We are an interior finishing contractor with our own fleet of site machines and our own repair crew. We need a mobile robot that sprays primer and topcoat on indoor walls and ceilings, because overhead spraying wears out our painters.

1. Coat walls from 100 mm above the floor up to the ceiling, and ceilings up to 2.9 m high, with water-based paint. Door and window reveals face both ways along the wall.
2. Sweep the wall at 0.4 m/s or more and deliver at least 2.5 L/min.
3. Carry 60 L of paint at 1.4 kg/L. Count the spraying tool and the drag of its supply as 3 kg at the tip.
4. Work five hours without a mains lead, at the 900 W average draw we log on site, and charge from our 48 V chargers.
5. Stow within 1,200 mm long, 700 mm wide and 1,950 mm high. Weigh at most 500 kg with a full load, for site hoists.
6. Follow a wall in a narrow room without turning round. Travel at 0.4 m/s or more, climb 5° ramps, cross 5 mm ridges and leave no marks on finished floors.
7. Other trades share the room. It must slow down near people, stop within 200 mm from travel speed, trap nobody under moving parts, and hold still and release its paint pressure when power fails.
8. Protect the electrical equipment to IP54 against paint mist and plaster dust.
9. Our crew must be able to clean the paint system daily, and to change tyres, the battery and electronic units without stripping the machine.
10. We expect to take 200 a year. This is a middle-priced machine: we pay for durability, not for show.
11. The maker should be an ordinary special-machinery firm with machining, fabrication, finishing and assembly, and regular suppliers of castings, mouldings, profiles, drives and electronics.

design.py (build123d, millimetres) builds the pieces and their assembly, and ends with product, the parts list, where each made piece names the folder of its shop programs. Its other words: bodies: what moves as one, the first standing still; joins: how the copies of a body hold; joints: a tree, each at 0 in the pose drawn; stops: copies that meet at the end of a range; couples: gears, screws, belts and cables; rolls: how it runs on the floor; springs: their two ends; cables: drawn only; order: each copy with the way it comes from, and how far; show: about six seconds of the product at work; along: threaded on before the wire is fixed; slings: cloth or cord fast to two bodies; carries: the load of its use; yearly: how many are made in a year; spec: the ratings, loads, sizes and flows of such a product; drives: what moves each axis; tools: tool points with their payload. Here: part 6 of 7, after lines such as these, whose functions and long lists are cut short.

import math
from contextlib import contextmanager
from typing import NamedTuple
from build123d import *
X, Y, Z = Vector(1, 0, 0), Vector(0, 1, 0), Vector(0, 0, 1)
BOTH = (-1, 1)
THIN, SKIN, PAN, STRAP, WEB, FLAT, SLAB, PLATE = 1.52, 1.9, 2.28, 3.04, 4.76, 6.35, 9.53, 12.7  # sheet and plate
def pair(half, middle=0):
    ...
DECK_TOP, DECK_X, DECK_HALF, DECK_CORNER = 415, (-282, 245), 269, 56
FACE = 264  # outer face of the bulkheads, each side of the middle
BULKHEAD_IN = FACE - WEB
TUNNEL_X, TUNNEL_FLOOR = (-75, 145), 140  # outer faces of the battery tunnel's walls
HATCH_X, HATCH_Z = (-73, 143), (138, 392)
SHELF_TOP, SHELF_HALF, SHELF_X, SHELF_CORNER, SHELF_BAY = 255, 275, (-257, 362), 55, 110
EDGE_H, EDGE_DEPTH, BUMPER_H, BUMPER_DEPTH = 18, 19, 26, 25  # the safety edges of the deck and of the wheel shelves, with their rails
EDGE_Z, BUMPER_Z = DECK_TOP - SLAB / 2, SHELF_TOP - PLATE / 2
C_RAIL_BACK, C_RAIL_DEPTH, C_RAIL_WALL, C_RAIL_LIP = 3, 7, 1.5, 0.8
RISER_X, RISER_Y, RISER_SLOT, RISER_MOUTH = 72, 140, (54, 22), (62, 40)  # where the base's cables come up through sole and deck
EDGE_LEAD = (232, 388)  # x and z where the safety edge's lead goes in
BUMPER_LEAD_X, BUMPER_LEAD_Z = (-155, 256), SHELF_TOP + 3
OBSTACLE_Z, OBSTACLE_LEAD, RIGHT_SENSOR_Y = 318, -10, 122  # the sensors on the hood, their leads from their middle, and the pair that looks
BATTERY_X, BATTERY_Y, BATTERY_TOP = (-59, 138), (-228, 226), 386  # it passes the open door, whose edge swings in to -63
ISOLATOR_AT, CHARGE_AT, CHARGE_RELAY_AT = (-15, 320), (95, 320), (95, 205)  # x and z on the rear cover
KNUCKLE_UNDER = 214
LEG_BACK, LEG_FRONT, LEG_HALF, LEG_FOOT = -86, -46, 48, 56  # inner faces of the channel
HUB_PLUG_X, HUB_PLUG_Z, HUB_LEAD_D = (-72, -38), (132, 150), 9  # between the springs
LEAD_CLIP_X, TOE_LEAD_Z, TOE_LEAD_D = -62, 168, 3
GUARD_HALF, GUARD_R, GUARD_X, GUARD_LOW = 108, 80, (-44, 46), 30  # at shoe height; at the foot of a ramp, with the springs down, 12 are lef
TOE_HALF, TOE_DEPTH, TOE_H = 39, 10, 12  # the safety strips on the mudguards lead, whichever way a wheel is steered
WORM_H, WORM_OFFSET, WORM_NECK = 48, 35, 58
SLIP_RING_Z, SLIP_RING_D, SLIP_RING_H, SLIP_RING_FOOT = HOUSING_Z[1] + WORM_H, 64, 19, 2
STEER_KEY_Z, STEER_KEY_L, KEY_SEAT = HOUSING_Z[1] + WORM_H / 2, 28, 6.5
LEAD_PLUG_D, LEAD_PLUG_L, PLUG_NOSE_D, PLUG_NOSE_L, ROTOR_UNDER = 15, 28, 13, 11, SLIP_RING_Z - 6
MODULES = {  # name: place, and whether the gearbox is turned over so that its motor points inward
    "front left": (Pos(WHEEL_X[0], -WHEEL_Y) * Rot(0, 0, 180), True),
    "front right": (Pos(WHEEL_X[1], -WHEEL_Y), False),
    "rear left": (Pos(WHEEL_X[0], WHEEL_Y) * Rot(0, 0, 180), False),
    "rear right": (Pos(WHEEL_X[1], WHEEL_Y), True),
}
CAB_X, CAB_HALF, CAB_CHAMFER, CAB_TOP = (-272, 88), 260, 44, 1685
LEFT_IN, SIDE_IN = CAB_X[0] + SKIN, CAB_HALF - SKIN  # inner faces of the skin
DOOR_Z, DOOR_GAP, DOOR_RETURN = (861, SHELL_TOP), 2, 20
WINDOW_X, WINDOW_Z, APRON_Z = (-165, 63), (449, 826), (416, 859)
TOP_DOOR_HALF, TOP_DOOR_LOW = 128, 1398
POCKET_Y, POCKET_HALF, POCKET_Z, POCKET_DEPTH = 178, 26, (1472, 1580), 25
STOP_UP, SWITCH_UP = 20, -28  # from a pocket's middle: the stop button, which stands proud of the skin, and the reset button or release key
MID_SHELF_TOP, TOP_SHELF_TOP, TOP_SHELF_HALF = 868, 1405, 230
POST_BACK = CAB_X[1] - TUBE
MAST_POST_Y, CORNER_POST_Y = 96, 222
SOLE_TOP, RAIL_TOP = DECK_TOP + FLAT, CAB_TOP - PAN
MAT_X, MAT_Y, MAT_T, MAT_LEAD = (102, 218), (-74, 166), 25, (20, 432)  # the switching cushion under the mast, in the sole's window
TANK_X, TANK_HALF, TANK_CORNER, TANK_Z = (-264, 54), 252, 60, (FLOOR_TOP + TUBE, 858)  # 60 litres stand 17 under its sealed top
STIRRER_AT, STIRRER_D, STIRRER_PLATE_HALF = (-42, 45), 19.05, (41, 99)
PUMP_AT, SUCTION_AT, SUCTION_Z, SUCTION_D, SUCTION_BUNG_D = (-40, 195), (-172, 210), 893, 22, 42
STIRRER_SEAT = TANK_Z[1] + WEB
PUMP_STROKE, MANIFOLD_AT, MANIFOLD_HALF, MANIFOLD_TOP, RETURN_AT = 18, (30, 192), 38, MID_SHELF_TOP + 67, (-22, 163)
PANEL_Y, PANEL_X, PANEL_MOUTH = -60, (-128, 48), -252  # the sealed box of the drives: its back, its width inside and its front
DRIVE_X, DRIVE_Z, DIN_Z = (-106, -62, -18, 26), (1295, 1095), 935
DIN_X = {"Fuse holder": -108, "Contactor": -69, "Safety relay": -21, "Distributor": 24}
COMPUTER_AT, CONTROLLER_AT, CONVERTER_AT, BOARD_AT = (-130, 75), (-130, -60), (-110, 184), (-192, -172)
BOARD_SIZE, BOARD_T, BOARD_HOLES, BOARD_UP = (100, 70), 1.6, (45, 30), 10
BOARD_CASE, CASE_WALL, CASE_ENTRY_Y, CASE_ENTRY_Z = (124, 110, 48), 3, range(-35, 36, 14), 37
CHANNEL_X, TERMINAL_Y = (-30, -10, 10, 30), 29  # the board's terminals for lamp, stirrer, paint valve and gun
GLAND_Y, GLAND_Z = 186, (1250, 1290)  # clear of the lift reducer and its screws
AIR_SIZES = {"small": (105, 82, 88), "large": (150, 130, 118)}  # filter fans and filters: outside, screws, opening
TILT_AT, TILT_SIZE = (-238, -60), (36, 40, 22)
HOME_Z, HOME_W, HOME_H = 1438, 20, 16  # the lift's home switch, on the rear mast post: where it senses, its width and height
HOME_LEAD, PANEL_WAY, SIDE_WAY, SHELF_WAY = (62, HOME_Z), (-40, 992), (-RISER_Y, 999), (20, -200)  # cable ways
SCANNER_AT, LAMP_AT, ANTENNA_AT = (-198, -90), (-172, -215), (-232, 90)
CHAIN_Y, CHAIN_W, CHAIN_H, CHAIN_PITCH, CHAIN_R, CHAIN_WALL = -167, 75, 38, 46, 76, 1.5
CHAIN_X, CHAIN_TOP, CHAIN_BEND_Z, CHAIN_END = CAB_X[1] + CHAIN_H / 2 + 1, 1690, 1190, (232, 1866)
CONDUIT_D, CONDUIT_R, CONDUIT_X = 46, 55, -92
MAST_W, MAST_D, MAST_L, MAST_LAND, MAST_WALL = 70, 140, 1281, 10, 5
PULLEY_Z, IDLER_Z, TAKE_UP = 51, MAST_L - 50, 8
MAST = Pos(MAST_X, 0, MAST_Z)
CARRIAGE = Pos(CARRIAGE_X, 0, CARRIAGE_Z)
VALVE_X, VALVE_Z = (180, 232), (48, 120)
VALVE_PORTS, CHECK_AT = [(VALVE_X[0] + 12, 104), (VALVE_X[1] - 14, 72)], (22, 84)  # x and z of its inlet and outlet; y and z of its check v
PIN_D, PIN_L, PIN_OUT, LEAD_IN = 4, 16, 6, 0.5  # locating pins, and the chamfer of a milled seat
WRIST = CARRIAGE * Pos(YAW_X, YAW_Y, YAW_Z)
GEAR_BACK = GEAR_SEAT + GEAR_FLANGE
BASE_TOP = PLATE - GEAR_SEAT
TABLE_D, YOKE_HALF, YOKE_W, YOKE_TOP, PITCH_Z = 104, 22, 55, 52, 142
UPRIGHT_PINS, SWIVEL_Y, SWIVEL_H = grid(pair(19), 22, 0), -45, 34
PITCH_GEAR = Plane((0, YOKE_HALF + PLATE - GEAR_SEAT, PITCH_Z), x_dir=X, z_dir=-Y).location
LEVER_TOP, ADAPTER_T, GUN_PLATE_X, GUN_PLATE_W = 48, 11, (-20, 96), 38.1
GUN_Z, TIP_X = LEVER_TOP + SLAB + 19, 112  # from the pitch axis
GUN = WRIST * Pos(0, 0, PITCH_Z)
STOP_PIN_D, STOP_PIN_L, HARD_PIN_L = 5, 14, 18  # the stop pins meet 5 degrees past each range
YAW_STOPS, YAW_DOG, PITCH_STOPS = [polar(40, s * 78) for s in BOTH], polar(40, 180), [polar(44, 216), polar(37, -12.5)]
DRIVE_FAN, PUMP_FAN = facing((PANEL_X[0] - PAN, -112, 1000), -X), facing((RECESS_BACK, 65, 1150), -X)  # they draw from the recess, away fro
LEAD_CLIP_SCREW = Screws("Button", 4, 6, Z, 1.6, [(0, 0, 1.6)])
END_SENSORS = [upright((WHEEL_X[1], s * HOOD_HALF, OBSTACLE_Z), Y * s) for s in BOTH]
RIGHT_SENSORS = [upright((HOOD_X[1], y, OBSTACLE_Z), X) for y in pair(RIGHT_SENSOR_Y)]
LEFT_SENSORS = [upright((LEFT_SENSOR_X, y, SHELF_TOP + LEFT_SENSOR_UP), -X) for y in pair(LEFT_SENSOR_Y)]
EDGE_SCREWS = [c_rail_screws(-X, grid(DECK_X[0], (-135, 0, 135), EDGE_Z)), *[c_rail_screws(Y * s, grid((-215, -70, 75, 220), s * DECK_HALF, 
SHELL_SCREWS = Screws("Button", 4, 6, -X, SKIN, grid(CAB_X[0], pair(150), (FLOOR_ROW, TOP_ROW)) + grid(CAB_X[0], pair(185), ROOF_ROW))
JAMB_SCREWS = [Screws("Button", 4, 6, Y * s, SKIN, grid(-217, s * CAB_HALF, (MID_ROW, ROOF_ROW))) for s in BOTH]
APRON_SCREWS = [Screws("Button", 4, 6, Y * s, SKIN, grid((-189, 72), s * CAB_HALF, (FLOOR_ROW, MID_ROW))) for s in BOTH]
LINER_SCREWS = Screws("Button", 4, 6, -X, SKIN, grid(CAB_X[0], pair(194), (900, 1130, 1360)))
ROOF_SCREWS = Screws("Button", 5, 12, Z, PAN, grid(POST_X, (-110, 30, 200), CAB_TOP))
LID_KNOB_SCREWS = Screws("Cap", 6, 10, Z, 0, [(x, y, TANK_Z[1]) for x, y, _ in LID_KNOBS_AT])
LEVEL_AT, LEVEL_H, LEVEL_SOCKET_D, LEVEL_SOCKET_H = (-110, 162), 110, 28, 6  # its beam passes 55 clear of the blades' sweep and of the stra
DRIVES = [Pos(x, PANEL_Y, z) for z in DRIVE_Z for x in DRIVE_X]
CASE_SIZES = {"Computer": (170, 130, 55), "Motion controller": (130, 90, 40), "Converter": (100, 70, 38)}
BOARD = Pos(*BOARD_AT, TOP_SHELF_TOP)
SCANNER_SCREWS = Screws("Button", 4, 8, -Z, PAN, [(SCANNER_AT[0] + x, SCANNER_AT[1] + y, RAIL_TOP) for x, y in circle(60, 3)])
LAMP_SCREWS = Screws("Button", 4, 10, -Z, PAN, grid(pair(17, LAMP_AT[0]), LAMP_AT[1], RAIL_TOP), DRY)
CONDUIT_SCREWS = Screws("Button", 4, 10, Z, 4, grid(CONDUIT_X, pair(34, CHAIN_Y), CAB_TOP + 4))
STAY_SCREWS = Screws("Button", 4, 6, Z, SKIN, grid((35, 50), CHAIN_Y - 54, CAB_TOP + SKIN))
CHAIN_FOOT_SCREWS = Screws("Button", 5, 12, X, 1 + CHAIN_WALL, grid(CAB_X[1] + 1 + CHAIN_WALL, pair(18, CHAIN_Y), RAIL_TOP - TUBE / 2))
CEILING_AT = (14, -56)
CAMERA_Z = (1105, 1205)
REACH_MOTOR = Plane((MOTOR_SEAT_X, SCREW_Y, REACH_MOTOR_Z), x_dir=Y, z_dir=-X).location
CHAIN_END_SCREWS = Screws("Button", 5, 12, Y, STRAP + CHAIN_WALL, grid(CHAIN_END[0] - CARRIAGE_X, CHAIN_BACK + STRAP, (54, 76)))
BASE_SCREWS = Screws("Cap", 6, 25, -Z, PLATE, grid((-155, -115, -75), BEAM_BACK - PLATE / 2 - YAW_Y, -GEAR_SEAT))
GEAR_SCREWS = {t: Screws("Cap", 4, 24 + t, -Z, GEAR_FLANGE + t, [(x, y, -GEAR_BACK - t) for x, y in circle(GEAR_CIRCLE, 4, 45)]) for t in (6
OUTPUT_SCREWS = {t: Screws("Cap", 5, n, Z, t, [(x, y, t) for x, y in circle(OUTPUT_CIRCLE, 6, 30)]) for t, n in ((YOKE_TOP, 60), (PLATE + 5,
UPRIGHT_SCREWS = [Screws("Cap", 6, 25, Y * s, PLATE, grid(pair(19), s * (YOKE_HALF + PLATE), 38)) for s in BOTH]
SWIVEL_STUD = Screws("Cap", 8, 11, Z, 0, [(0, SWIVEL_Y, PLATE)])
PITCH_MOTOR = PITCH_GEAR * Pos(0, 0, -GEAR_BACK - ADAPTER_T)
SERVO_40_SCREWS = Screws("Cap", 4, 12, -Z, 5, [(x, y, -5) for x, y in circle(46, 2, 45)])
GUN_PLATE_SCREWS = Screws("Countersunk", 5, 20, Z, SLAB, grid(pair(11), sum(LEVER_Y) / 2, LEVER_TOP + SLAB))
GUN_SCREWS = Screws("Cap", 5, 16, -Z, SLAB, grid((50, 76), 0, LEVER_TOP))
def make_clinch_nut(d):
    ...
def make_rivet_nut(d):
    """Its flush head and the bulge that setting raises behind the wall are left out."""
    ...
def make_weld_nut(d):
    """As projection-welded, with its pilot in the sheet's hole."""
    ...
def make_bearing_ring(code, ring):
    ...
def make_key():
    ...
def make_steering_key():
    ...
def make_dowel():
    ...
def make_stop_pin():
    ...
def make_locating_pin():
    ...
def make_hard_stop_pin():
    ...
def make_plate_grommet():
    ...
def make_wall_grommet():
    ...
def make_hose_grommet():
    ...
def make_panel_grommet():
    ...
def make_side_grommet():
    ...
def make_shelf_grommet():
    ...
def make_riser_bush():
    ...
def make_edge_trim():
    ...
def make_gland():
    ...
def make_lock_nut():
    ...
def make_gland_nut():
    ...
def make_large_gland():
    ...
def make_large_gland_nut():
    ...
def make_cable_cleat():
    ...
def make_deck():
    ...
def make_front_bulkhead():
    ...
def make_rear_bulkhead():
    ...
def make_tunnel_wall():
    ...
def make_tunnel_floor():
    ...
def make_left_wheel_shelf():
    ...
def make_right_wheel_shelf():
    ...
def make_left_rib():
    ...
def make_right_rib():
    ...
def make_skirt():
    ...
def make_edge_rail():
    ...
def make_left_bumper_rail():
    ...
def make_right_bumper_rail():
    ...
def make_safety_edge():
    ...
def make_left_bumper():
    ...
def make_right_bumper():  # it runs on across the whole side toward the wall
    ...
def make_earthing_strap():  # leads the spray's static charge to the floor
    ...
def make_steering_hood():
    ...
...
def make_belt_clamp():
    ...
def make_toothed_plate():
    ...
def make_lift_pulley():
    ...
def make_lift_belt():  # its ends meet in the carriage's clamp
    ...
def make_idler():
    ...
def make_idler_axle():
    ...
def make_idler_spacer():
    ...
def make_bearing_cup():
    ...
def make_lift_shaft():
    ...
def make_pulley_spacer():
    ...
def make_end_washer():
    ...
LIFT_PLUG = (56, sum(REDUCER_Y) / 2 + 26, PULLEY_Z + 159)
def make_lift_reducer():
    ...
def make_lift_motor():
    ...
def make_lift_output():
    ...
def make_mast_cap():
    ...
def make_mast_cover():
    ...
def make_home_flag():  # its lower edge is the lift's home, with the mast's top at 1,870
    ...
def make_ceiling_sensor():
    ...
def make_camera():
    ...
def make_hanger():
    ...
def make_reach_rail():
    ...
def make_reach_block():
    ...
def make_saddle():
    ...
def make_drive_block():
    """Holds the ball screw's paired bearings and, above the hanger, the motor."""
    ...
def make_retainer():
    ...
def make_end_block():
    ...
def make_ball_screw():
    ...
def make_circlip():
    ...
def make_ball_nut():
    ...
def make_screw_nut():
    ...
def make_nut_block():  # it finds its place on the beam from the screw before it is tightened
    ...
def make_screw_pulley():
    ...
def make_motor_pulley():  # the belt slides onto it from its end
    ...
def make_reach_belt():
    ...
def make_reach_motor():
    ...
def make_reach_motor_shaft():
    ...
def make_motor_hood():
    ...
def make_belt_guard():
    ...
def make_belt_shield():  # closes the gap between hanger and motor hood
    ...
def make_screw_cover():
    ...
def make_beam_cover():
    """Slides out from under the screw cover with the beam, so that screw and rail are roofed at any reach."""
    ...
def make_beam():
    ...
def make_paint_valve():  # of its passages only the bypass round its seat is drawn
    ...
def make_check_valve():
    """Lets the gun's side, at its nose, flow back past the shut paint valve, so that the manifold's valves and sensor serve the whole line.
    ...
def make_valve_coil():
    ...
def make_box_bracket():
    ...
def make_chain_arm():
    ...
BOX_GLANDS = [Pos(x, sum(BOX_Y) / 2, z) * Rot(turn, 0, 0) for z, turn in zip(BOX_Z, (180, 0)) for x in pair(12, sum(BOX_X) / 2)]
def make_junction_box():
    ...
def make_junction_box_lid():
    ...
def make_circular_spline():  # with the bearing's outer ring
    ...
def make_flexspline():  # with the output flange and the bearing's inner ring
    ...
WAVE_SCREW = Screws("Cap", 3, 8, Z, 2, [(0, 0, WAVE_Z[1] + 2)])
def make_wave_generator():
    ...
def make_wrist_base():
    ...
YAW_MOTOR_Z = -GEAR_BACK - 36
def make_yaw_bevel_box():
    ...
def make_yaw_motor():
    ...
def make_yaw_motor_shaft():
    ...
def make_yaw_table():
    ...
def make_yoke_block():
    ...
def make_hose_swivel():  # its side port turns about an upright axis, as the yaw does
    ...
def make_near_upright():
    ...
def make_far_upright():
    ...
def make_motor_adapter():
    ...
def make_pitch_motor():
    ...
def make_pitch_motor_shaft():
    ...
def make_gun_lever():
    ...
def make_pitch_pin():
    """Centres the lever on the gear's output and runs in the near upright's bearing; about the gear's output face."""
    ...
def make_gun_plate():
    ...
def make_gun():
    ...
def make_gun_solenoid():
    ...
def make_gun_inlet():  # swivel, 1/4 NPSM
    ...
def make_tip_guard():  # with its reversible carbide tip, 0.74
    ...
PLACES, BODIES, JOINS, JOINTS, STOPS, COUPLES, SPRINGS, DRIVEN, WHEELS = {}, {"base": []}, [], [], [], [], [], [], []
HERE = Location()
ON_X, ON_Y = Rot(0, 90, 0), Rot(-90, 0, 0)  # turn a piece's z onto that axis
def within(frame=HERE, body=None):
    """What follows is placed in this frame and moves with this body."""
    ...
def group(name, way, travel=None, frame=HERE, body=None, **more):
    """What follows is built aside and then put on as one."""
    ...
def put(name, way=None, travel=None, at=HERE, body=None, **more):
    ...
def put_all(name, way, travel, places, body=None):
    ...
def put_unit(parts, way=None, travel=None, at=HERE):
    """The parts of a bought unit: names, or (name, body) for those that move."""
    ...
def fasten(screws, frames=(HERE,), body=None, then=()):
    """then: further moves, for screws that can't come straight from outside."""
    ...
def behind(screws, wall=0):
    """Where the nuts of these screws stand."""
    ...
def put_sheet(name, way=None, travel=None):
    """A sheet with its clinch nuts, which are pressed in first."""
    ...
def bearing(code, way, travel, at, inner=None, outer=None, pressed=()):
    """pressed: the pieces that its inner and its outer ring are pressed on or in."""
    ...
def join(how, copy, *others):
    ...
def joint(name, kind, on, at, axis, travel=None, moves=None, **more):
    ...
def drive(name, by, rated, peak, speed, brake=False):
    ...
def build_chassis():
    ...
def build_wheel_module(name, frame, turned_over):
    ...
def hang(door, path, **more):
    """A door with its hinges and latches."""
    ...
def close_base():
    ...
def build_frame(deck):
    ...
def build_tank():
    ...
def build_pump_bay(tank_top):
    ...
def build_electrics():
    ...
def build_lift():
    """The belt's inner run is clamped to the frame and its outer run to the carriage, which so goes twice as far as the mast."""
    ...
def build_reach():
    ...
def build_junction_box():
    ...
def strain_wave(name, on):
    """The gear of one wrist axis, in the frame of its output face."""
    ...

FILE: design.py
def build_wrist():
    with group("wrist base", -Z, 40):
        join("press", put("Wrist base"), *put_all("Stop pin", Z, 20, [Pos(*at, -0.5 - STOP_PIN_L) for at in YAW_STOPS]))
    fasten(BASE_SCREWS)
    joint("yaw", "hinge", "beam", (0, 0, 0), Z, [-90, 90])
    strain_wave("yaw", "beam")
    box, _, shaft = put_unit(["Yaw bevel box", "Yaw motor", ("Yaw motor shaft", "yaw rotor")], -Z, 40)
    fasten(GEAR_SCREWS[6])
    fasten(WAVE_SCREW, body="yaw rotor", then=[Z * 30])
    drive("yaw", [box, shaft], 16, 34, 90)
    with within(body="yaw"):
        join("press", put("Yaw table", Z, 40), put("Stop pin", Z, 20, Pos(*YAW_DOG, BASE_TOP + 0.5)))
        with group("yoke", Z, 130):
            yoke = put("Yoke block")
            for s in BOTH:
                join("press", yoke, *put_all("Locating pin", Y * s, 20, [Pos(x, s * (YOKE_HALF + PIN_OUT), z) * Rot(90 * s, 0, 0) for x, z, _ in UPRIGHT_PINS]))
            join("press", put("Far upright", Y, 30), *put_all("Hard stop pin", -Y, 24, [Pos(x, YOKE_HALF + 12 - HARD_PIN_L, PITCH_Z + z) * ON_Y for x, z in PITCH_STOPS]))
            fasten(UPRIGHT_SCREWS[1])
        fasten(OUTPUT_SCREWS[YOKE_TOP])
        with within(PITCH_GEAR):
            # With the beam in its last 65 and the gun turned toward the hanger, the controller holds the dip to 45 degrees; the ranges are listed one by one
            joint("pitch", "hinge", "yaw", (0, 0, 0), Z, [-60, 90])
            strain_wave("pitch", "yaw")
            with group("pitch motor", -Z, 40):
                put("Motor adapter")
                with within(Pos(0, 0, -GEAR_BACK - ADAPTER_T)):
                    by = put_unit(["Pitch motor", ("Pitch motor shaft", "pitch rotor")], -Z, 40)
                    fasten(SERVO_40_SCREWS)
            fasten(GEAR_SCREWS[ADAPTER_T])
            fasten(WAVE_SCREW, body="pitch rotor", then=[Z * 30])
        drive("pitch", by, 11, 30, 90, brake=True)
        put("Gun lever", -Y, 60, Pos(0, 0, PITCH_Z), "pitch")
        with within(PITCH_GEAR, "pitch"):
            pin = put("Pitch pin", Z, 40)
            fasten(OUTPUT_SCREWS[PLATE + 5])
        with group("near upright with its bearing", -Y, 40):  # pressed in by its outer ring, with the upright flat on the anvil
            near = put("Near upright")
            ring, _ = bearing("6000", -Y, 30, Pos(0, -YOKE_HALF - PLATE, PITCH_Z) * ON_Y, inner="pitch", pressed=(None, near))
        join("glue", ring, pin)  # anaerobic retaining compound of medium strength, with activator on the stainless pin; it parts with a puller
        fasten(UPRIGHT_SCREWS[0])
        put("Hose swivel", Z, 14, SWIVEL_STUD.places()[0])
    with within(Pos(0, 0, PITCH_Z), "pitch"):
        put("Gun plate", Z, 30)
        fasten(GUN_PLATE_SCREWS)
        gun = put_unit(["Gun", "Gun solenoid", "Gun inlet", "Tip guard"], Z, 30)
        fasten(GUN_SCREWS)
    return gun[-1]


def close_cabinet():
    with group("roof", Z, 70):
        put_sheet("Roof")
        for name, screws in (("Scanner", SCANNER_SCREWS), ("Lamp", LAMP_SCREWS)):
            put(name, Z, 30)
            fasten(screws)
        put("Antenna", Z, 30, Pos(*ANTENNA_AT, CAB_TOP))
        put("Antenna nut", -Z, 50, Pos(*ANTENNA_AT, RAIL_TOP) * Rot(180, 0, 0))
    fasten(ROOF_SCREWS)
    with group("shell", -X, 160):
        shell = put_sheet("Shell")
        for y, switch in zip(pair(POCKET_Y), ("Reset button", "Release key")):
            with within(Plane((LEFT_IN + POCKET_DEPTH, y, sum(POCKET_Z) / 2), x_dir=-Y, z_dir=-X).location):
                join("weld", put("Button pocket", -Z, 60), shell)
                for head, contacts, up in (("Stop button", "Stop contacts", STOP_UP), (switch, "Switch contacts", SWITCH_UP)):
                    put(head, Z, 60, Pos(0, up))
                    put(contacts, -Z, 30, Pos(0, up))
    for screws in (SHELL_SCREWS, LINER_SCREWS, *JAMB_SCREWS):
        fasten(screws)
    for screws, place in zip(APRON_SCREWS, (HERE, Pos(0, 0, sum(APRON_Z)) * Rot(180, 0, 0))):
        put("Apron", screws.out, 50, place)
        fasten(screws)
    rail = put("Edge rail", -X, 560, Pos(0, 0, EDGE_Z))
    for screws in EDGE_SCREWS:
        fasten(screws)
    join("snap", rail, put("Safety edge", -X, 560, Pos(0, 0, EDGE_Z)))
    put("Conduit stay", Z, 40)
    fasten(STAY_SCREWS)
    put("Cable chain", -Y, 160)
    fasten(CHAIN_FOOT_SCREWS)
    with within(CARRIAGE, "carriage"):
        fasten(CHAIN_END_SCREWS)
        put_all("Lock nut", [Y * -12, Z * 60], None, behind(CHAIN_END_SCREWS))
    put("Conduit", Z, 40)
    fasten(CONDUIT_SCREWS)
    hang("front door", [X * 10, Y * -60])
    hang("rear door", [X * 10, Y * 60])
    hang("top door", [X * -80], turn={"at": (CAB_X[0], DOOR_GAP - TOP_DOOR_HALF, 0), "axis": Z, "angle": 75})
    hang("battery door", [Y * -60], turn={"at": (HATCH_X[1] - 1.5, -FACE, 0), "axis": Z, "angle": 40})
    with group("tank lid", [Z * 20, X * -160]):
        join("glue", put("Tank lid"), put("Lid seal", -Z, 20))
    put_all("Lid knob", [Z * 20, X * -160], None, LID_KNOB_SCREWS.places())


DECK = build_chassis()
for module, (module_frame, over) in MODULES.items():
    build_wheel_module(module, module_frame, over)
build_frame(DECK)
TANK_TOP = build_tank()
close_base()
build_pump_bay(TANK_TOP)
build_electrics()
build_lift()
with within(CARRIAGE, "carriage"):
    build_reach()
    build_junction_box()
with within(WRIST, "beam"):
    TIP = build_wrist()
close_cabinet()


# ================================================================ cables and hoses
CABLES = []
UNDER_DECK, HOSE, PLUS = 393.5, "#c4bdb0 plastic", "#c0281e plastic"  # the paint hoses are conductive airless hose for 23 MPa


def lead(d, *way, finish="black rubber"):
    """A cable round the corners of its way; a name in the way says on which body the points after it lie."""
    body, corners = "base", []
    for item in way:
        if isinstance(item, str):
            body = item
        else:
            corners.append((body, Vector(item)))
    legs = [b[1] - a[1] for a, b in zip(corners, corners[1:])]
    through = [[*corners[0], legs[0].normalized()]]
    for k, (body, corner) in enumerate(corners[1:-1]):
        before, after = legs[k], legs[k + 1]
        room = min(before.length * (0.49 if k else 0.95), after.length * (0.49 if k < len(legs) - 2 else 0.95))
        back = min(room, max(3.05 * d * math.tan(math.radians(before.get_angle(after)) / 2), d))
        through += [[body, corner - before.normalized() * back, before.normalized()], [body, corner + after.normalized() * back, after.normalized()]]
    CABLES.append({"d": d, "finish": finish, "through": [*through, [*corners[-1], legs[-1].normalized()]]})


def on(frame, *points):
    return [(frame * Pos(point)).position for point in points]


def plug(k, row):
    """The last corner before a plug of a drive, and the plug."""
    return on(DRIVES[k], (-5, -155, 40 * row), (-5, -120, 40 * row))


def lane(side, outer, offset):
    """A place in the front (side -1) or rear riser: in its inner or outer row, so far out from its middle."""
    return RISER_X + (1 if outer else -1) * (5 if offset > 10 else 4.5), side * (RISER_Y + offset)


def into_box(x, y, across):
    """From under the deck up a riser and into the drives' box, as far as across: the front riser through its side, the rear one through its back."""
    if y < 0:
        z = SIDE_WAY[1] + x - RISER_X + 2
        return [(x, y, UNDER_DECK), (x, y, z), (across, y, z)]
    return [(x, y, UNDER_DECK), (x, y, PANEL_WAY[1]), (across, RISER_Y + 10, PANEL_WAY[1]), (across, -140, PANEL_WAY[1])]


def to_drive(k, row):
    """From under the drives up their front to a plug."""
    corner, end = plug(k, row)
    return [(corner.X, corner.Y - 8, PANEL_WAY[1] + 3), (corner.X, corner.Y - 8, corner.Z), end]


def relay(k):
    """Down to one of the safety relay's terminals."""
    x, z = DIN_X["Safety relay"] - 19 + 7.5 * (k % 6), DIN_Z + 22 - 13 * (k // 6)
    return [(x, -195 - 5 * (k // 6), PANEL_WAY[1]), (x, -195 - 5 * (k // 6), z), (x, PANEL_Y - 112.5, z)]


def wire_modules():
    for k, (name, (frame, turned_over)) in enumerate(MODULES.items()):
        right, side, slot = frame.position.X > 0, (1, -1)[frame.position.Y < 0], (4, 5, 0, 1)[k]
        notch, over, top = TUNNEL_X[right] + (40 if right else -38), KNUCKLE_UNDER + HUB_LEAD_D / 2, HUB_PLUG_Z[1]
        lead(HUB_LEAD_D, f"{name} suspension", *on(frame, (-58, 0, top), (-58, 0, top + 12)), f"{name} steering", *on(frame, (-72, 0, over), (2.5, 0, over), (2.5, 0, over + 34), (0, 0, over + 48), (0, 0, ROTOR_UNDER - LEAD_PLUG_L)))
        beside, back, z = LEG_HALF + WEB + (TOE_LEAD_D + LEAD_CLIP_SCREW.grip) / 2, LEG_BACK - WEB, TOE_LEAD_Z
        for s in BOTH:  # the toe strips' leads: up the mudguard's edge, through a clip, round the leg and in at its window, far below the bulkheads' wings
            way = [(-TOE_HALF, GUARD_HALF + 2, GUARD_LOW + TOE_H / 2), (-52, GUARD_HALF + 2, GUARD_LOW + TOE_H / 2), (-49, GUARD_HALF - 2, 126), (-47.5, beside, z), (back - 4, beside, z), (back - 9, 5, z), (-68, 5, z)]
            lead(TOE_LEAD_D, f"{name} steering", *on(frame, *[(x, s * y, level) for x, y, level in way]), f"{name} suspension", *on(frame, (-68, s * 5, top)))
        steering = on(frame * Pos(0, 0, STEER_KEY_Z) * Rot(180 * turned_over, 0, 0), (-WORM_OFFSET - 38, WORM_NECK + 62, 0), (-WORM_OFFSET - 70, WORM_NECK + 62, 0))
        for row, offset, start in ((0, 5.5, on(frame, (-42, 0, SLIP_RING_Z + 10), (-78, 0, SLIP_RING_Z + 10))), (-1, -4, steering)):
            x, y = lane(side, right, offset)
            across = plug(slot, row)[0].X if side < 0 else 10 * row - 20 * (not right)
            lead(9, *start, (notch, y, UNDER_DECK), *into_box(x, y, across), *to_drive(slot, row))


def wire_base():
    back, fuse, distributor = BATTERY_Y[1], DIN_X["Fuse holder"], DIN_X["Distributor"]
    (switch, level), socket, relay_top = ISOLATOR_AT, CHARGE_AT[0], CHARGE_RELAY_AT[1] + 26
    lead(10, (20, back + 8, 245), (20, back + 8, 270), (switch + 14, 250, level - 21), finish=PLUS)
    lead(8, (switch + 24, 252, level - 7), (socket - 15, 252, level - 32), (socket - 15, 252, relay_top), finish=PLUS)
    lead(8, (socket + 5, 252, relay_top), (socket + 5, 252, level - 24.5), finish=PLUS)
    lead(8, (50, back + 8, 245), (50, back + 8, 268), (socket - 10, 250, level - 23))
    lead(3, (socket + 15, 252, level - 20), (socket + 19, 252, level - 40), (socket + 19, 252, relay_top))  # the charger's pilot closes the relay
    plus, minus = lane(-1, False, 16), lane(-1, True, 16)
    lead(10, (switch, 250, level + 25), (switch, 250, UNDER_DECK), (plus[0] - 8, 20, UNDER_DECK), *into_box(*plus, -40), (fuse, -215, SIDE_WAY[1] - 10), (fuse, -215, DIN_Z - 20), (fuse, PANEL_Y - 72.5, DIN_Z - 20), finish=PLUS)
    lead(10, (31, back + 8, 245), (31, 248, 300), (31, 248, UNDER_DECK), (minus[0] + 8, 20, UNDER_DECK), *into_box(*minus, -5), (-5, -228, SIDE_WAY[1] - 5), (distributor, -228, DIN_Z - 12), (distributor, PANEL_Y - 77.5, DIN_Z - 12))
    left, right = BUMPER_LEAD_X
    sensor = lambda frame: on(frame, (0, 0, OBSTACLE_LEAD), (0, 16, OBSTACLE_LEAD))
    for side, end_sensor, right_sensor, left_sensor in zip(BOTH, END_SENSORS, RIGHT_SENSORS, LEFT_SENSORS):
        cleats, low, foot, nose = side * (BULKHEAD_IN - 11), BUMPER_LEAD_Z, side * (SHELF_HALF + C_RAIL_BACK), -DECK_HALF - C_RAIL_DEPTH - 4
        edge = [(EDGE_LEAD[0], nose, EDGE_Z - EDGE_H / 2), (EDGE_LEAD[0], nose, EDGE_LEAD[1]), (EDGE_LEAD[0], -237, EDGE_LEAD[1]), (207, -237, UNDER_DECK + 1)]
        starts = [  # size, way, and where it comes under the deck: the two bumpers, the obstacle sensor, and the safety edge or the charge socket's pilot
            (3, [(left, foot, low), (left, cleats, low), (-86, cleats, 287), (-86, side * 200, 340)], -100),
            (3, [(right, foot, low), (right, side * 240, low), (208, cleats, 300), (208, cleats, 350)], 180),
            (4, [*sensor(end_sensor), (208, side * 244, 308)], 175),
            (3, edge, 170) if side < 0 else (3, [(socket, 250, level + 25), (socket, 250, UNDER_DECK)], socket),
        ]
        for k, (d, start, under) in enumerate(starts):
            x, y = lane(side, k % 2, (-17.5, -17.5, -12, -12)[k])
            terminal_k = k + 2 * (side + 1)
            lead(d, *start, (under, y, UNDER_DECK), *into_box(x, y, relay(terminal_k)[0][0] if side < 0 else -38 - 5 * k), *relay(terminal_k))
        along_x = [([*sensor(right_sensor), (312, side * 110, 347), (226, side * 110, 347)], 165, -12), ([*sensor(left_sensor), (-204, side * 90, 365)], -105, -17.5)]
        for k, (start, under, offset) in enumerate(along_x):  # in the middle row of the risers
            y, terminal_k = side * (RISER_Y + offset), (17, 21, 22, 23)[k + side + 1]
            lead(4, *start, (under, y, UNDER_DECK), *into_box(RISER_X, y, relay(terminal_k)[0][0] if side < 0 else -68 - 25 * k), *relay(terminal_k))
    y, z = MAT_LEAD
    lead(3, (MAT_X[0], y, z), (RISER_X - 4, y, z), (RISER_X - 4, y, PANEL_WAY[1]), (45, -28, PANEL_WAY[1]), (-63, -28, PANEL_WAY[1]), (-63, -140, PANEL_WAY[1]), *relay(8))


def controller(y):
    x, middle = CONTROLLER_AT[0] + CASE_SIZES["Motion controller"][0] / 2, CONTROLLER_AT[1]
    return [(x + 30, middle + y, TOP_SHELF_TOP + 22), (x, middle + y, TOP_SHELF_TOP + 22)]


def terminal(k):
    """Through an entry of the board's case to a terminal: gun, paint valve, stirrer, lamp, supply, control."""
    x, side = [*[(x, -1) for x in CHANNEL_X[::-1]], (-30, 1), (25, 1)][k]
    y, wall, low = CASE_ENTRY_Y[k], side * (BOARD_CASE[1] / 2 - CASE_WALL - 3), BOARD_UP + 7
    return on(BOARD, (95, y, CASE_ENTRY_Z), (44, y, CASE_ENTRY_Z), (x, wall, CASE_ENTRY_Z + 6), (x, wall, low), (x, side * (TERMINAL_Y + 4), low))


def top_entry(k):
    """Down through the entry in the top of the drives' box; the first three places are for the arm's motors."""
    x, y = SHELF_WAY[0] + 10 * (k % 3 - 1), SHELF_WAY[1] + 10 - 8 * (k // 3)
    return [(x, y, TOP_SHELF_TOP + (130 if k < 3 else 80)), (x, y, TOP_SHELF_TOP - 30)]


def wire_box():
    fuse, contactor, _, distributor = DIN_X.values()
    low, bars = DIN_Z + 18, PANEL_Y - 77.5
    lead(8, (fuse, PANEL_Y - 72.5, low), (fuse, -186, low + 4), (contactor + 10, -186, low - 30), (contactor + 10, PANEL_Y - 97.5, low - 30), finish=PLUS)
    lead(3, *relay(18)[:0:-1], (contactor, -210, low - 40), (contactor, PANEL_Y - 97.5, low - 40))
    lead(8, (contactor + 10, PANEL_Y - 97.5, low), (contactor + 10, -218, low), (distributor - 12, -218, low), (distributor - 12, bars, low), finish=PLUS)
    lead(4, (fuse + 8, PANEL_Y - 72.5, DIN_Z), (fuse + 8, -222, DIN_Z), (distributor - 12, -222, DIN_Z), (distributor - 12, bars, DIN_Z), finish=PLUS)
    for k in range(len(DRIVES)):  # two cores each
        corner, end = plug(k, 1)
        lead(7 if k < 6 else 10, (distributor, bars, low), (distributor, -243, low), (corner.X, -243, low + 90), (corner.X, -243, corner.Z), end)
    bus = [plug(k, 1)[1] + Z * 10 for k in (3, 2, 1, 0, 4, 5, 6, 7)] + [Vector(relay(19)[-1]) + X * 4]
    for a, b in zip(bus, bus[1:]):  # CAN, 24 V for logic and brakes, safe torque off, and the toe strips' cores
        lead(5, a + X * 4, a + Vector(4, -24), Vector(b.X - 4, a.Y - 24, b.Z), b - X * 4)
    x, y, z = DRIVE_FAN.position
    lead(3, (x - 20, y - AIR_SIZES["small"][2] / 2, z), (x - 20, y - 32, z), (x + 30, y - 32, z), *relay(20))


def wire_cabinet():
    shelf, distributor, entry_z = TOP_SHELF_TOP, DIN_X["Distributor"] + 14, PANEL_WAY[1]
    converter, computer = Vector(CONVERTER_AT[0] + 50, CONVERTER_AT[1], shelf + 20), Vector(COMPUTER_AT[0] + 85, COMPUTER_AT[1], shelf + 25)
    down = lambda k, terminal_k: [*top_entry(k), (*top_entry(k)[0][:2], entry_z + 50), *relay(terminal_k)]
    lead(5, converter, converter + X * 40, (10, converter.Y, shelf + 80), *top_entry(3), (distributor, -200, entry_z + 50), (distributor, -200, DIN_Z + 6), (distributor, PANEL_Y - 77.5, DIN_Z + 6))
    lead(4, converter + Y * 12, converter + Vector(46, 12), (16, converter.Y, shelf + 86), *down(4, 14))
    lead(4, converter - Y * 20, converter + Vector(45, -20), computer + Vector(30, 30), computer + Y * 30)
    lead(4, *terminal(4)[::-1], *down(5, 15))
    lead(5, computer - Y * 40, computer + Vector(30, -40), *controller(35))
    lead(5, *controller(-35)[::-1], (-40, -112, shelf + 55), *terminal(5))
    lead(5, *controller(-25)[::-1], *top_entry(6), plug(3, 1)[0] + Vector(-4, 0, 10), plug(3, 1)[1] + Vector(-4, 0, 10))
    lead(4, *controller(-10)[::-1], *down(7, 16))
    for at, dy in ((SCANNER_AT, -20), (ANTENNA_AT, 20)):
        start = CAB_TOP - (12 if at is ANTENNA_AT else 0)
        lead(5, (*at, start), (*at, shelf + 90), (COMPUTER_AT[0] - 110, COMPUTER_AT[1] + dy - 20, shelf + 25), (COMPUTER_AT[0] - 85, COMPUTER_AT[1] + dy, shelf + 25))
    lead(4, (*LAMP_AT, CAB_TOP), (*LAMP_AT, shelf + 190), (-97, -190, shelf + 110), *terminal(3))
    for k, (y, up) in enumerate((y, up) for up in (STOP_UP, SWITCH_UP) for y in pair(POCKET_Y)):
        x, z = LEFT_IN + POCKET_DEPTH + 34, sum(POCKET_Z) / 2 + up
        lead(4, (x, y, z), (x + 40, y, z), *down(8 + k, 10 + k))
    lead(3, (CAB_X[1] + HOME_H / 2, MAST_POST_Y - HOME_W / 2, HOME_Z), (CAB_X[1] + HOME_H / 2, *HOME_LEAD), (40, *HOME_LEAD), *controller(-18))
    riser = lambda k: [(24 - 5 * k, 28 + 5 * k, 972), (RISER_X - 6, 28 + 5 * k, 1020), (RISER_X - 6, 28 + 5 * k, shelf + 60), (20, 28 + 5 * k, shelf + 60)]  # in front of the pump's bracket
    x, y = STIRRER_AT
    lead(4, (x, y + 23, STIRRER_SEAT + 97), (x, y + 45, STIRRER_SEAT + 97), (24, y + 45, STIRRER_SEAT + 97), *riser(0), (-20, -150, shelf + 60), *terminal(2))
    top = TANK_Z[1] + LEVEL_H
    lead(4, (*LEVEL_AT, top), (*LEVEL_AT, top + 16), (LEVEL_AT[0], 125, top + 16), (-90, 100, 968), (19, 100, 968), *riser(1), *controller(18))
    lead(4, (MANIFOLD_SIDE - 24, *SENSOR_AT), (MANIFOLD_SIDE - 38, *SENSOR_AT), (MANIFOLD_SIDE - 38, 140, 950), (14, 140, 950), *riser(2), *controller(25))
    lead(4, (TILT_AT[0] + TILT_SIZE[0] / 2, TILT_AT[1], shelf + 12), (CONTROLLER_AT[0] - CASE_SIZES["Motion controller"][0] / 2, TILT_AT[1], shelf + 12))
    x, y, z = PUMP_FAN.position
    lead(3, (x - 20, y - AIR_SIZES["large"][2] / 2, z), (x - 20, y - 46, z), (x + 15, y - 46, z), (x + 15, y - 46, 1310), (*riser(3)[2][:2], 1330), *riser(3)[2:], converter + Vector(40, -10), converter - Y * 10)
    x, y, z = DUMP.position
    lead(4, (x, y, z + 50), (x, y, z + 68), (-5, 140, entry_z + 8), (-58, 80, entry_z), (-58, -140, entry_z), *relay(9))
    x, y, z = PUMP_PLUG
    lead(15, PUMP_PLUG, (x, y, 1060), (-80, y, entry_z), (-80, -222, entry_z), (plug(6, -1)[0].X, -232, plug(6, -1)[0].Z), plug(6, -1)[1])


def lay_hoses():
    (x, y), (suction, inlet) = PUMP_AT, (SUCTION_AT[0] + 24, PUMP_AT[0] - 30)
    lead(SUCTION_D, (suction, SUCTION_AT[1], SUCTION_Z), (suction + 20, SUCTION_AT[1], SUCTION_Z), (inlet - 20, y, SUCTION_Z), (inlet, y, SUCTION_Z), finish=HOSE)
    lead(12, (x, y - 34, OUTLET_Z), (x, 55, OUTLET_Z), (INLET_AT[0], 55, OUTLET_Z), (INLET_AT[0], 55, INLET_AT[1]), (INLET_AT[0], MANIFOLD_AT[1] - MANIFOLD_HALF, INLET_AT[1]), finish=HOSE)
    lead(10, (MANIFOLD_SIDE, RETURN_AT[1], RETURN_Z), (*RETURN_AT, RETURN_Z), (*RETURN_AT, TANK_Z[1] - 120), finish=HOSE)  # from the drain, relief and dump valves
    x, y = MANIFOLD_AT[0] + 16, MANIFOLD_AT[1] - 2
    lead(3, (x, y, MANIFOLD_TOP), (x, y, MANIFOLD_TOP + 16), (POST_BACK - 3, y + 12, MANIFOLD_TOP + 8), (POST_BACK - 3.5, CORNER_POST_Y, MID_SHELF_TOP + 19), finish="#9ab82c plastic")  # bonds the paint's path to the frame

def through_chain(across, out, dx, dy):
    """From under the roof through the conduit and the chain, whose bend rides with the mast. across, out: its lane in the chain; dx, dy: in the conduit."""
    y, pivots = CHAIN_Y + across, chain_pivots()
    arc = CONDUIT_R * 0.586
    conduit = [(CONDUIT_X + dx, CHAIN_Y + dy, CAB_TOP - 60), (CONDUIT_X + dx, CHAIN_Y + dy, CONDUIT_Z - arc - dx / 2), (CONDUIT_X + arc + dx / 2, CHAIN_Y + dy, CONDUIT_Z - dx),
               (CHAIN_X - arc - dx / 2, CHAIN_Y + dy, CONDUIT_Z - dx), (CHAIN_X - dx, CHAIN_Y + dy, CONDUIT_Z - arc - dx / 2), (CHAIN_X - dx, CHAIN_Y + dy, CHAIN_TOP - 10), (CHAIN_X + out, y, CHAIN_TOP - 70)]
    centre, r = Vector(CHAIN_X + CHAIN_R, y, CHAIN_BEND_Z), (CHAIN_R - out) / math.cos(math.radians(22.5))
    bend = [centre + Vector(-r, 0, 0).rotate(Axis.Y, -22.5 - 45 * k) for k in range(4)]
    return [*conduit, "mast", *bend, "carriage", (pivots[-2].X - out, y, pivots[-2].Y - 20)]


def wire_arm():
    shelf, top, entry_z = TOP_SHELF_TOP, CHAIN_END[1], PANEL_WAY[1]
    socket, (corner, end) = on(MAST, LIFT_PLUG)[0], plug(7, -1)
    lead(12, end, corner - Y * 12, (-20, corner.Y - 12, entry_z), (14, -120, entry_z), (14, -36, entry_z), (50, -15, entry_z + 50), (48, 20, 1130), (32, 90, GLAND_Z[0]), (32, GLAND_Y, GLAND_Z[0]), (152, GLAND_Y, GLAND_Z[0]),
         (152, GLAND_Y, 790), (socket.X + 4, GLAND_Y - 8, 790), "mast", (socket.X, socket.Y, socket.Z - 90), socket)
    port = Vector(COMPUTER_AT[0] + 85, COMPUTER_AT[1] + 50, shelf + 25)
    lead(6, port, port + X * 40, (30, 174, port.Z + 25), (RISER_X - 2, 174, port.Z + 25), (RISER_X - 2, 174, GLAND_Z[1] + 65), (25, GLAND_Y, GLAND_Z[1] + 45), (25, GLAND_Y, GLAND_Z[1]), (170, GLAND_Y, GLAND_Z[1]),
         (170, GLAND_Y + 12, GLAND_Z[0] - 20), (170, GLAND_Y + 12, 770), (socket.X + 18, GLAND_Y, 770), "mast", (socket.X + 18, socket.Y + 10, socket.Z - 90), (socket.X + 18, socket.Y + 10, socket.Z + 120),
         *on(MAST, (-20, MAST_D / 2 + 4, PULLEY_Z + 330), (-20, MAST_D / 2 + 4, CAMERA_Z[0] - 110), (-40, MAST_D / 2 + 70, CAMERA_Z[0] - 60), (-40, MAST_D / 2 + 70, CAMERA_Z[0])))
    lead(3, "mast", *on(MAST, (-20, MAST_D / 2 + 6, CAMERA_Z[1]), (-20, MAST_D / 2 + 6, MAST_L + 20), (CEILING_AT[0], 0, MAST_L + 18), (CEILING_AT[0], CEILING_AT[1] + 11, MAST_L + 18)))
    rise = lambda k, row, place: [*plug(k, row)[::-1], *top_entry(place)[::-1]]
    glands = [on(CARRIAGE * gland, (0, 0, 25), (0, 0, 62)) for gland in BOX_GLANDS]
    for row, across, gland, (dx, dy) in zip((0, -1), (-24, -12), glands[2:], ((10, -7), (0, -13))):
        lead(8, *rise(3, row, 1 - row), *through_chain(across, 0, dx, dy), (CHAIN_END[0], CHAIN_Y + across, gland[1].Z - 4), gland[1] - Z * 4, gland[0])
    socket, corner = on(CARRIAGE * REACH_MOTOR, (39, 0, -111), (68, 0, -111))
    lead(8, *rise(2, 0, 0), *through_chain(22, 0, 10, 7), (CHAIN_END[0], CHAIN_Y + 22, top + 40), (300, -45, top + 22), (socket.X + 40, -35, top + 22), (socket.X + 12, -20, top + 10), (socket.X + 12, corner.Y, top + 10), corner, socket)
    coils = [[on(CARRIAGE, (x, 13, VALVE_Z[1] + z), (x, -20, VALVE_Z[1] + z)) for x in pair(14, sum(VALVE_X) / 2)] for z in (14, 28)]
    from_board = lambda k: [*terminal(1 - k)[::-1], *through_chain(14 - 2 * k, 6 - 12 * k, 2 - 9 * k, 14 - k), (CHAIN_END[0] - 10 + 20 * k, CHAIN_Y + 13, top + 42), (330, -48, top + 36)]
    lead(4, *from_board(0), *coils[0][0][::-1])
    lead(4, "carriage", *coils[1][0], *coils[1][1][::-1])
    inlet, outlet = [on(CARRIAGE, (x, 6, z), (x, -45, z)) for x, z in VALVE_PORTS]
    filter_port, riser = (FILTER_AT[0] + 8, FILTER_AT[1]), (RISER_X - 2, RISER_Y + 18)
    lead(12, (*filter_port, FILTER_TOP), (*filter_port, FILTER_TOP + 65), (*riser, FILTER_TOP + 150), (*riser, shelf + 75), (0, 40, shelf + 150), *through_chain(1, 0, -10, 0),
         (CHAIN_END[0], CHAIN_Y + 1, top + 50), (290, -50, top + 22), *inlet[::-1], finish=HOSE)
    swivel = on(WRIST, (0, SWIVEL_Y - 50, PLATE + 15), (0, SWIVEL_Y - 9.5, PLATE + 15))
    loop = lambda dy: [(outlet[1].X - 10, dy - 50, 1690), (385, dy - 52, 1690), (385, dy - 62, 1850), (470, dy - 66, 1850), (540, dy - 60, 1812), "beam", (615, dy - 70, 1800), (680, dy - 155, 1740), "yaw"]
    lead(12, "carriage", *outlet, *loop(0), *swivel, finish=HOSE)
    arch = lambda dy: ["yaw", *on(WRIST, (0, SWIVEL_Y + dy, 110), (-30, SWIVEL_Y + dy - 3, 175)), "pitch", *on(GUN, (-22, dy, 135), (70, dy, 255))]
    lead(10, "yaw", *on(WRIST, (0, SWIVEL_Y, PLATE + SWIVEL_H)), *arch(0), *on(GUN, (84, 0, 190), (76, 0, GUN_Z + 42)))
    lead(4, *from_board(1), (outlet[1].X - 10, -59, top + 30), *loop(-9), swivel[0] + Z * 12, *arch(-8)[:-1], *on(GUN, (15, 0, GUN_Z + 72), (15, 0, GUN_Z + 44)))  # the gun's solenoid, tied along the hose
    sockets = on(WRIST * PITCH_MOTOR, (29, 0, -94), (58, 0, -94))
    for k, gland in enumerate(glands[:2]):
        y = -84 - 10 * k
        slack = ["carriage", gland[0], gland[0] - Z * 26, (405, y, gland[0].Z - 26), (412, y, 1800), (470, y + 10, 1836), (545, y + 10, 1798), "beam", (585, y, 1720), (548, y, 1650)]
        if k:
            lead(8, *slack, (640, y, 1560), (720, -90, 1545), (690, 20, 1640), "yaw", *on(WRIST, (20, 110, 60), (70, 140, 100)), *sockets[::-1], finish=HOSE)
        else:
            lead(8, *slack, *on(WRIST, (-215, -30, YAW_MOTOR_Z - 68), (-179, 0, YAW_MOTOR_Z - 68), (-179, 0, YAW_MOTOR_Z - 40)))


wire_modules()
wire_base()
wire_box()
wire_cabinet()
lay_hoses()
wire_arm()


def placed(name, part):
    return [place * part for place in PLACES[name]]


def plain(value):
    """Vectors and tuples as lists of rounded numbers."""
    if isinstance(value, dict):
        return {key: plain(item) for key, item in value.items()}
    if isinstance(value, (list, tuple, Vector)):
        return [plain(item) for item in value]
    return round(value, 5) + 0 if isinstance(value, float) else value


if __name__ == "__main__":
    assembly = Compound(children=[
        *placed("Deck", make_deck()),  # Deck
        *placed("Tunnel wall", make_tunnel_wall()),  # Tunnel wall
        *placed("Tunnel floor", make_tunnel_floor()),  # Tunnel floor
        *placed("Clinch nut M6", make_clinch_nut(6)),  # Clinch nut M6
        *placed("Left rib", make_left_rib()),  # Left rib
        *placed("Right rib", make_right_rib()),  # Right rib
        *placed("Left wheel shelf", make_left_wheel_shelf()),  # Left wheel shelf
        *placed("Right wheel shelf", make_right_wheel_shelf()),  # Right wheel shelf
        *placed("Front bulkhead", make_front_bulkhead()),  # Front bulkhead
        *placed("Rear bulkhead", make_rear_bulkhead()),  # Rear bulkhead
        *placed("Edge trim", make_edge_trim()),  # Edge trim
        *placed("Cable cleat", make_cable_cleat()),  # Cable cleat
        *placed("Knuckle plate", make_knuckle_plate()),  # Knuckle plate
        *placed("Knuckle leg", make_knuckle_leg()),  # Knuckle leg
        *placed("Leg grommet", make_leg_grommet()),  # Leg grommet
        *placed("Lead clip", make_lead_clip()),  # Lead clip
        *placed("Steering shaft", make_steering_shaft()),  # Steering shaft
        *placed("Guide rod", make_guide_rod()),  # Guide rod
        *placed("Wheel spring", make_wheel_spring()),  # Wheel spring
        *placed("Axle carrier", make_axle_carrier()),  # Axle carrier
        *placed("Guide sleeve", make_guide_sleeve()),  # Guide sleeve
        *placed("Bush", make_bush()),  # Bush
        *placed("Tie bar", make_tie_bar()),  # Tie bar
        *placed("Mudguard", make_mudguard()),  # Mudguard
        *placed("Toe strip", make_toe_strip()),  # Toe strip
        *placed("Hub stator", make_hub_stator()),  # Hub stator
        *placed("Hub drum", make_hub_drum()),  # Hub drum
        *placed("Rim", make_rim()),  # Rim
        *placed("Tyre", make_tyre()),  # Tyre
        *placed("Axle nut, thread lock", make_axle_nut()),  # Axle nut, thread lock
        *placed("Steering housing", make_steering_housing()),  # Steering housing
        *placed("Bearing cone", make_bearing_cone()),  # Bearing cone
        *placed("Bearing race", make_bearing_race()),  # Bearing race
        *placed("Shaft seal", make_shaft_seal()),  # Shaft seal
        *placed("Steering nut, thread lock", make_steering_nut()),  # Steering nut, thread lock
        *placed("Key", make_key()),  # Key
        *placed("Steering key", make_steering_key()),  # Steering key
        *placed("Steering gearbox", make_steering_gearbox()),  # Steering gearbox
        *placed("Steering motor", make_steering_motor()),  # Steering motor
        *placed("Steering output", make_steering_output()),  # Steering output
        *placed("Slip ring", make_slip_ring()),  # Slip ring
        *placed("Slip ring rotor", make_slip_ring_rotor()),  # Slip ring rotor
        *placed("Hub lead plug", make_hub_lead_plug()),  # Hub lead plug
        *placed("Dowel", make_dowel()),  # Dowel
        *placed("Sole", make_sole()),  # Sole
        *placed("Front corner post", make_front_corner_post()),  # Front corner post
        *placed("Mast post", make_mast_post()),  # Mast post
        *placed("Rear corner post", make_rear_corner_post()),  # Rear corner post
        *placed("Top rail", make_top_rail()),  # Top rail
        *placed("Front wall", make_front_wall()),  # Front wall
        *placed("Middle wall", make_middle_wall()),  # Middle wall
        *placed("Rear wall", make_rear_wall()),  # Rear wall
        *placed("Ladder foot", make_ladder_foot()),  # Ladder foot
        *placed("Rung", make_rung()),  # Rung
        *placed("Ladder post", make_ladder_post()),  # Ladder post
        *placed("Ladder head", make_ladder_head()),  # Ladder head
        *placed("Rivet nut M5", make_rivet_nut(5)),  # Rivet nut M5
        *placed("Rivet nut M4", make_rivet_nut(4)),  # Rivet nut M4
        *placed("Tube plug", make_tube_plug()),  # Tube plug
        *placed("Riser bush", make_riser_bush()),  # Riser bush
        *placed("Switching mat", make_switching_mat()),  # Switching mat
        *placed("Guard clip", make_guard_clip()),  # Guard clip
        *placed("Splash guard", make_splash_guard()),  # Splash guard
        *placed("Clinch nut M4", make_clinch_nut(4)),  # Clinch nut M4
        *placed("Clinch nut M4, hardened stainless", make_clinch_nut(4)),  # Clinch nut M4, hardened stainless
        *placed("Wall grommet", make_wall_grommet()),  # Wall grommet
        *placed("Large gland", make_large_gland()),  # Large gland
        *placed("Large gland nut", make_large_gland_nut()),  # Large gland nut
        *placed("Gland", make_gland()),  # Gland
        *placed("Gland nut", make_gland_nut()),  # Gland nut
        *placed("Floor pan", make_floor_pan()),  # Floor pan
        *placed("Tank bottom", make_tank_bottom()),  # Tank bottom
        *placed("Tank skid", make_tank_skid()),  # Tank skid
        *placed("Tank wall", make_tank_wall()),  # Tank wall
        *placed("Rear tank wall", make_rear_tank_wall()),  # Rear tank wall
        *placed("Drain cock", make_drain_cock()),  # Drain cock
        *placed("Tank side", make_tank_side()),  # Tank side
        *placed("Tank top", make_tank_top()),  # Tank top
        *placed("Weld nut M4", make_weld_nut(4)),  # Weld nut M4
        *placed("Weld nut M6", make_weld_nut(6)),  # Weld nut M6
        *placed("Sensor socket", make_sensor_socket()),  # Sensor socket
        *placed("Rivet nut M6", make_rivet_nut(6)),  # Rivet nut M6
        *placed("Hose grommet", make_hose_grommet()),  # Hose grommet
        *placed("Hood post", make_hood_post()),  # Hood post
        *placed("Steering hood", make_steering_hood()),  # Steering hood
        *placed("Obstacle sensor", make_obstacle_sensor()),  # Obstacle sensor
        *placed("Sensor bracket", make_sensor_bracket()),  # Sensor bracket
        *placed("Skirt", make_skirt()),  # Skirt
        *placed("Edge rail", make_edge_rail()),  # Edge rail
        *placed("Left bumper rail", make_left_bumper_rail()),  # Left bumper rail
        *placed("Right bumper rail", make_right_bumper_rail()),  # Right bumper rail
        *placed("Safety edge", make_safety_edge()),  # Safety edge
        *placed("Left bumper", make_left_bumper()),  # Left bumper
        *placed("Right bumper", make_right_bumper()),  # Right bumper
        *placed("Earthing strap", make_earthing_strap()),  # Earthing strap
        *placed("Plate grommet", make_plate_grommet()),  # Plate grommet
        *placed("Battery", make_battery()),  # Battery
        *placed("Rear cover", make_rear_cover()),  # Rear cover
        *placed("Isolator", make_isolator()),  # Isolator
        *placed("Charge socket", make_charge_socket()),  # Charge socket
        *placed("Charge relay", make_charge_relay()),  # Charge relay
        *placed("Middle shelf", make_middle_shelf()),  # Middle shelf
        *placed("Clinch nut M5", make_clinch_nut(5)),  # Clinch nut M5
        *placed("Stirrer plate", make_stirrer_plate()),  # Stirrer plate
        *placed("Stirrer motor", make_stirrer_motor()),  # Stirrer motor
        *placed("Stirrer output", make_stirrer_output()),  # Stirrer output
        *placed("Level sensor", make_level_sensor()),  # Level sensor
        *placed("Stirrer shaft", make_stirrer_shaft()),  # Stirrer shaft
        *placed("Stirrer blade", make_stirrer_blade()),  # Stirrer blade
        *placed("Manifold", make_manifold()),  # Manifold
        *placed("Relief valve", make_relief_valve()),  # Relief valve
        *placed("Dump valve", make_dump_valve()),  # Dump valve
        *placed("Pump plate", make_pump_plate()),  # Pump plate
        *placed("Pump back plate", make_pump_back_plate()),  # Pump back plate
        *placed("Pump rib", make_pump_rib()),  # Pump rib
        *placed("Pump mount", make_pump_mount()),  # Pump mount
        *placed("Pump drive", make_pump_drive()),  # Pump drive
        *placed("Pump rod", make_pump_rod()),  # Pump rod
        *placed("Pump cylinder", make_pump_cylinder()),  # Pump cylinder
        *placed("Throat packing", make_throat_packing()),  # Throat packing
        *placed("Packing nut", make_packing_nut()),  # Packing nut
        *placed("Intake valve", make_intake_valve()),  # Intake valve
        *placed("Intake ball", make_intake_ball()),  # Intake ball
        *placed("Suction tube", make_suction_tube()),  # Suction tube
        *placed("Suction bung", make_suction_bung()),  # Suction bung
        *placed("Drive panel", make_drive_panel()),  # Drive panel
        *placed("Left box side", make_left_box_side()),  # Left box side
        *placed("Right box side", make_right_box_side()),  # Right box side
        *placed("Panel grommet", make_panel_grommet()),  # Panel grommet
        *placed("Side grommet", make_side_grommet()),  # Side grommet
        *placed("Shelf grommet", make_shelf_grommet()),  # Shelf grommet
        *placed("Drive fan", make_drive_fan()),  # Drive fan
        *placed("Box filter", make_box_filter()),  # Box filter
        *placed("Vent cowl", make_vent_cowl()),  # Vent cowl
        *placed("Dual drive", make_dual_drive()),  # Dual drive
        *placed("Power drive", make_power_drive()),  # Power drive
        *placed("DIN rail", make_din_rail()),  # DIN rail
        *placed("Fuse holder", make_fuse_holder()),  # Fuse holder
        *placed("Contactor", make_contactor()),  # Contactor
        *placed("Safety relay", make_safety_relay()),  # Safety relay
        *placed("Distributor", make_distributor()),  # Distributor
        *placed("Recess liner", make_recess_liner()),  # Recess liner
        *placed("Pump fan", make_pump_fan()),  # Pump fan
        *placed("Top shelf", make_top_shelf()),  # Top shelf
        *placed("Board case", make_board_case()),  # Board case
        *placed("Output board", make_output_board()),  # Output board
        *placed("Board case lid", make_board_case_lid()),  # Board case lid
        *placed("Computer", make_computer()),  # Computer
        *placed("Motion controller", make_motion_controller()),  # Motion controller
        *placed("Converter", make_converter()),  # Converter
        *placed("Tilt sensor", make_tilt_sensor()),  # Tilt sensor
        *placed("Mast", make_mast()),  # Mast
        *placed("Lift rail", make_lift_rail()),  # Lift rail
        *placed("Lift block", make_lift_block()),  # Lift block
        *placed("Toothed plate", make_toothed_plate()),  # Toothed plate
        *placed("End stop", make_end_stop()),  # End stop
        *placed("Stop pad", make_stop_pad()),  # Stop pad
        *placed("Lift pulley", make_lift_pulley()),  # Lift pulley
        *placed("Lift shaft", make_lift_shaft()),  # Lift shaft
        *placed("Pulley spacer", make_pulley_spacer()),  # Pulley spacer
        *placed("Bearing cup", make_bearing_cup()),  # Bearing cup
        *placed("Bearing 6004 inner ring", make_bearing_ring("6004", "inner")),  # Bearing 6004 inner ring
        *placed("Bearing 6004 outer ring", make_bearing_ring("6004", "outer")),  # Bearing 6004 outer ring
        *placed("Lift reducer", make_lift_reducer()),  # Lift reducer
        *placed("Lift motor", make_lift_motor()),  # Lift motor
        *placed("Lift output", make_lift_output()),  # Lift output
        *placed("End washer", make_end_washer()),  # End washer
        *placed("Idler", make_idler()),  # Idler
        *placed("Bearing 6002 inner ring", make_bearing_ring("6002", "inner")),  # Bearing 6002 inner ring
        *placed("Bearing 6002 outer ring", make_bearing_ring("6002", "outer")),  # Bearing 6002 outer ring
        *placed("Idler spacer", make_idler_spacer()),  # Idler spacer
        *placed("Idler axle", make_idler_axle()),  # Idler axle
        *placed("Lift belt", make_lift_belt()),  # Lift belt
        *placed("Mast cap", make_mast_cap()),  # Mast cap
        *placed("Ceiling sensor", make_ceiling_sensor()),  # Ceiling sensor
        *placed("Camera", make_camera()),  # Camera
        *placed("Mast cover", make_mast_cover()),  # Mast cover
        *placed("Home flag", make_home_flag()),  # Home flag
        *placed("Belt clamp", make_belt_clamp()),  # Belt clamp
        *placed("Guide plate", make_guide_plate()),  # Guide plate
        *placed("Carriage plate", make_carriage_plate()),  # Carriage plate
        *placed("Hanger", make_hanger()),  # Hanger
        *placed("Locating pin", make_locating_pin()),  # Locating pin
        *placed("Home switch", make_home_switch()),  # Home switch
        *placed("Reach rail", make_reach_rail()),  # Reach rail
        *placed("Reach block", make_reach_block()),  # Reach block
        *placed("Buffer", make_buffer()),  # Buffer
        *placed("Drive block", make_drive_block()),  # Drive block
        *placed("Ball screw", make_ball_screw()),  # Ball screw
        *placed("Ball nut", make_ball_nut()),  # Ball nut
        *placed("Nut block", make_nut_block()),  # Nut block
        *placed("Retainer", make_retainer()),  # Retainer
        *placed("Bearing 7001 inner ring", make_bearing_ring("7001", "inner")),  # Bearing 7001 inner ring
        *placed("Bearing 7001 outer ring", make_bearing_ring("7001", "outer")),  # Bearing 7001 outer ring
        *placed("Screw nut, thread lock", make_screw_nut()),  # Screw nut, thread lock
        *placed("Screw pulley", make_screw_pulley()),  # Screw pulley
        *placed("Reach motor", make_reach_motor()),  # Reach motor
        *placed("Reach motor shaft", make_reach_motor_shaft()),  # Reach motor shaft
        *placed("Lock nut", make_lock_nut()),  # Lock nut
        *placed("Motor pulley", make_motor_pulley()),  # Motor pulley
        *placed("Reach belt", make_reach_belt()),  # Reach belt
        *placed("End block", make_end_block()),  # End block
        *placed("Bearing 6000 inner ring", make_bearing_ring("6000", "inner")),  # Bearing 6000 inner ring
        *placed("Bearing 6000 outer ring", make_bearing_ring("6000", "outer")),  # Bearing 6000 outer ring
        *placed("Circlip", make_circlip()),  # Circlip
        *placed("Belt guard", make_belt_guard()),  # Belt guard
        *placed("Belt shield", make_belt_shield()),  # Belt shield
        *placed("Screw cover", make_screw_cover()),  # Screw cover
        *placed("Paint valve", make_paint_valve()),  # Paint valve
        *placed("Valve coil", make_valve_coil()),  # Valve coil
        *placed("Check valve", make_check_valve()),  # Check valve
        *placed("Motor hood", make_motor_hood()),  # Motor hood
        *placed("Saddle", make_saddle()),  # Saddle
        *placed("Beam", make_beam()),  # Beam
        *placed("Beam cover", make_beam_cover()),  # Beam cover
        *placed("Box bracket", make_box_bracket()),  # Box bracket
        *placed("Chain arm", make_chain_arm()),  # Chain arm
        *placed("Junction box", make_junction_box()),  # Junction box
        *placed("Junction box lid", make_junction_box_lid()),  # Junction box lid
        *placed("Wrist base", make_wrist_base()),  # Wrist base
        *placed("Stop pin", make_stop_pin()),  # Stop pin
        *placed("Circular spline", make_circular_spline()),  # Circular spline
        *placed("Flexspline", make_flexspline()),  # Flexspline
        *placed("Wave generator", make_wave_generator()),  # Wave generator
        *placed("Yaw bevel box", make_yaw_bevel_box()),  # Yaw bevel box
        *placed("Yaw motor", make_yaw_motor()),  # Yaw motor
        *placed("Yaw motor shaft", make_yaw_motor_shaft()),  # Yaw motor shaft
        *placed("Yaw table", make_yaw_table()),  # Yaw table
        *placed("Yoke block", make_yoke_block()),  # Yoke block
        *placed("Far upright", make_far_upright()),  # Far upright
        *placed("Hard stop pin", make_hard_stop_pin()),  # Hard stop pin
        *placed("Motor adapter", make_motor_adapter()),  # Motor adapter
        *placed("Pitch motor", make_pitch_motor()),  # Pitch motor
        *placed("Pitch motor shaft", make_pitch_motor_shaft()),  # Pitch motor shaft
        *placed("Gun lever", make_gun_lever()),  # Gun lever
        *placed("Pitch pin", make_pitch_pin()),  # Pitch pin
        *placed("Near upright", make_near_upright()),  # Near upright
        *placed("Hose swivel", make_hose_swivel()),  # Hose swivel
        *placed("Gun plate", make_gun_plate()),  # Gun plate
        *placed("Gun", make_gun()),  # Gun
        *placed("Gun solenoid", make_gun_solenoid()),  # Gun solenoid
        *placed("Gun inlet", make_gun_inlet()),  # Gun inlet
        *placed("Tip guard", make_tip_guard()),  # Tip guard
        *placed("Roof", make_roof()),  # Roof
        *placed("Scanner", make_scanner()),  # Scanner
        *placed("Lamp", make_lamp()),  # Lamp
        *placed("Antenna", make_antenna()),  # Antenna
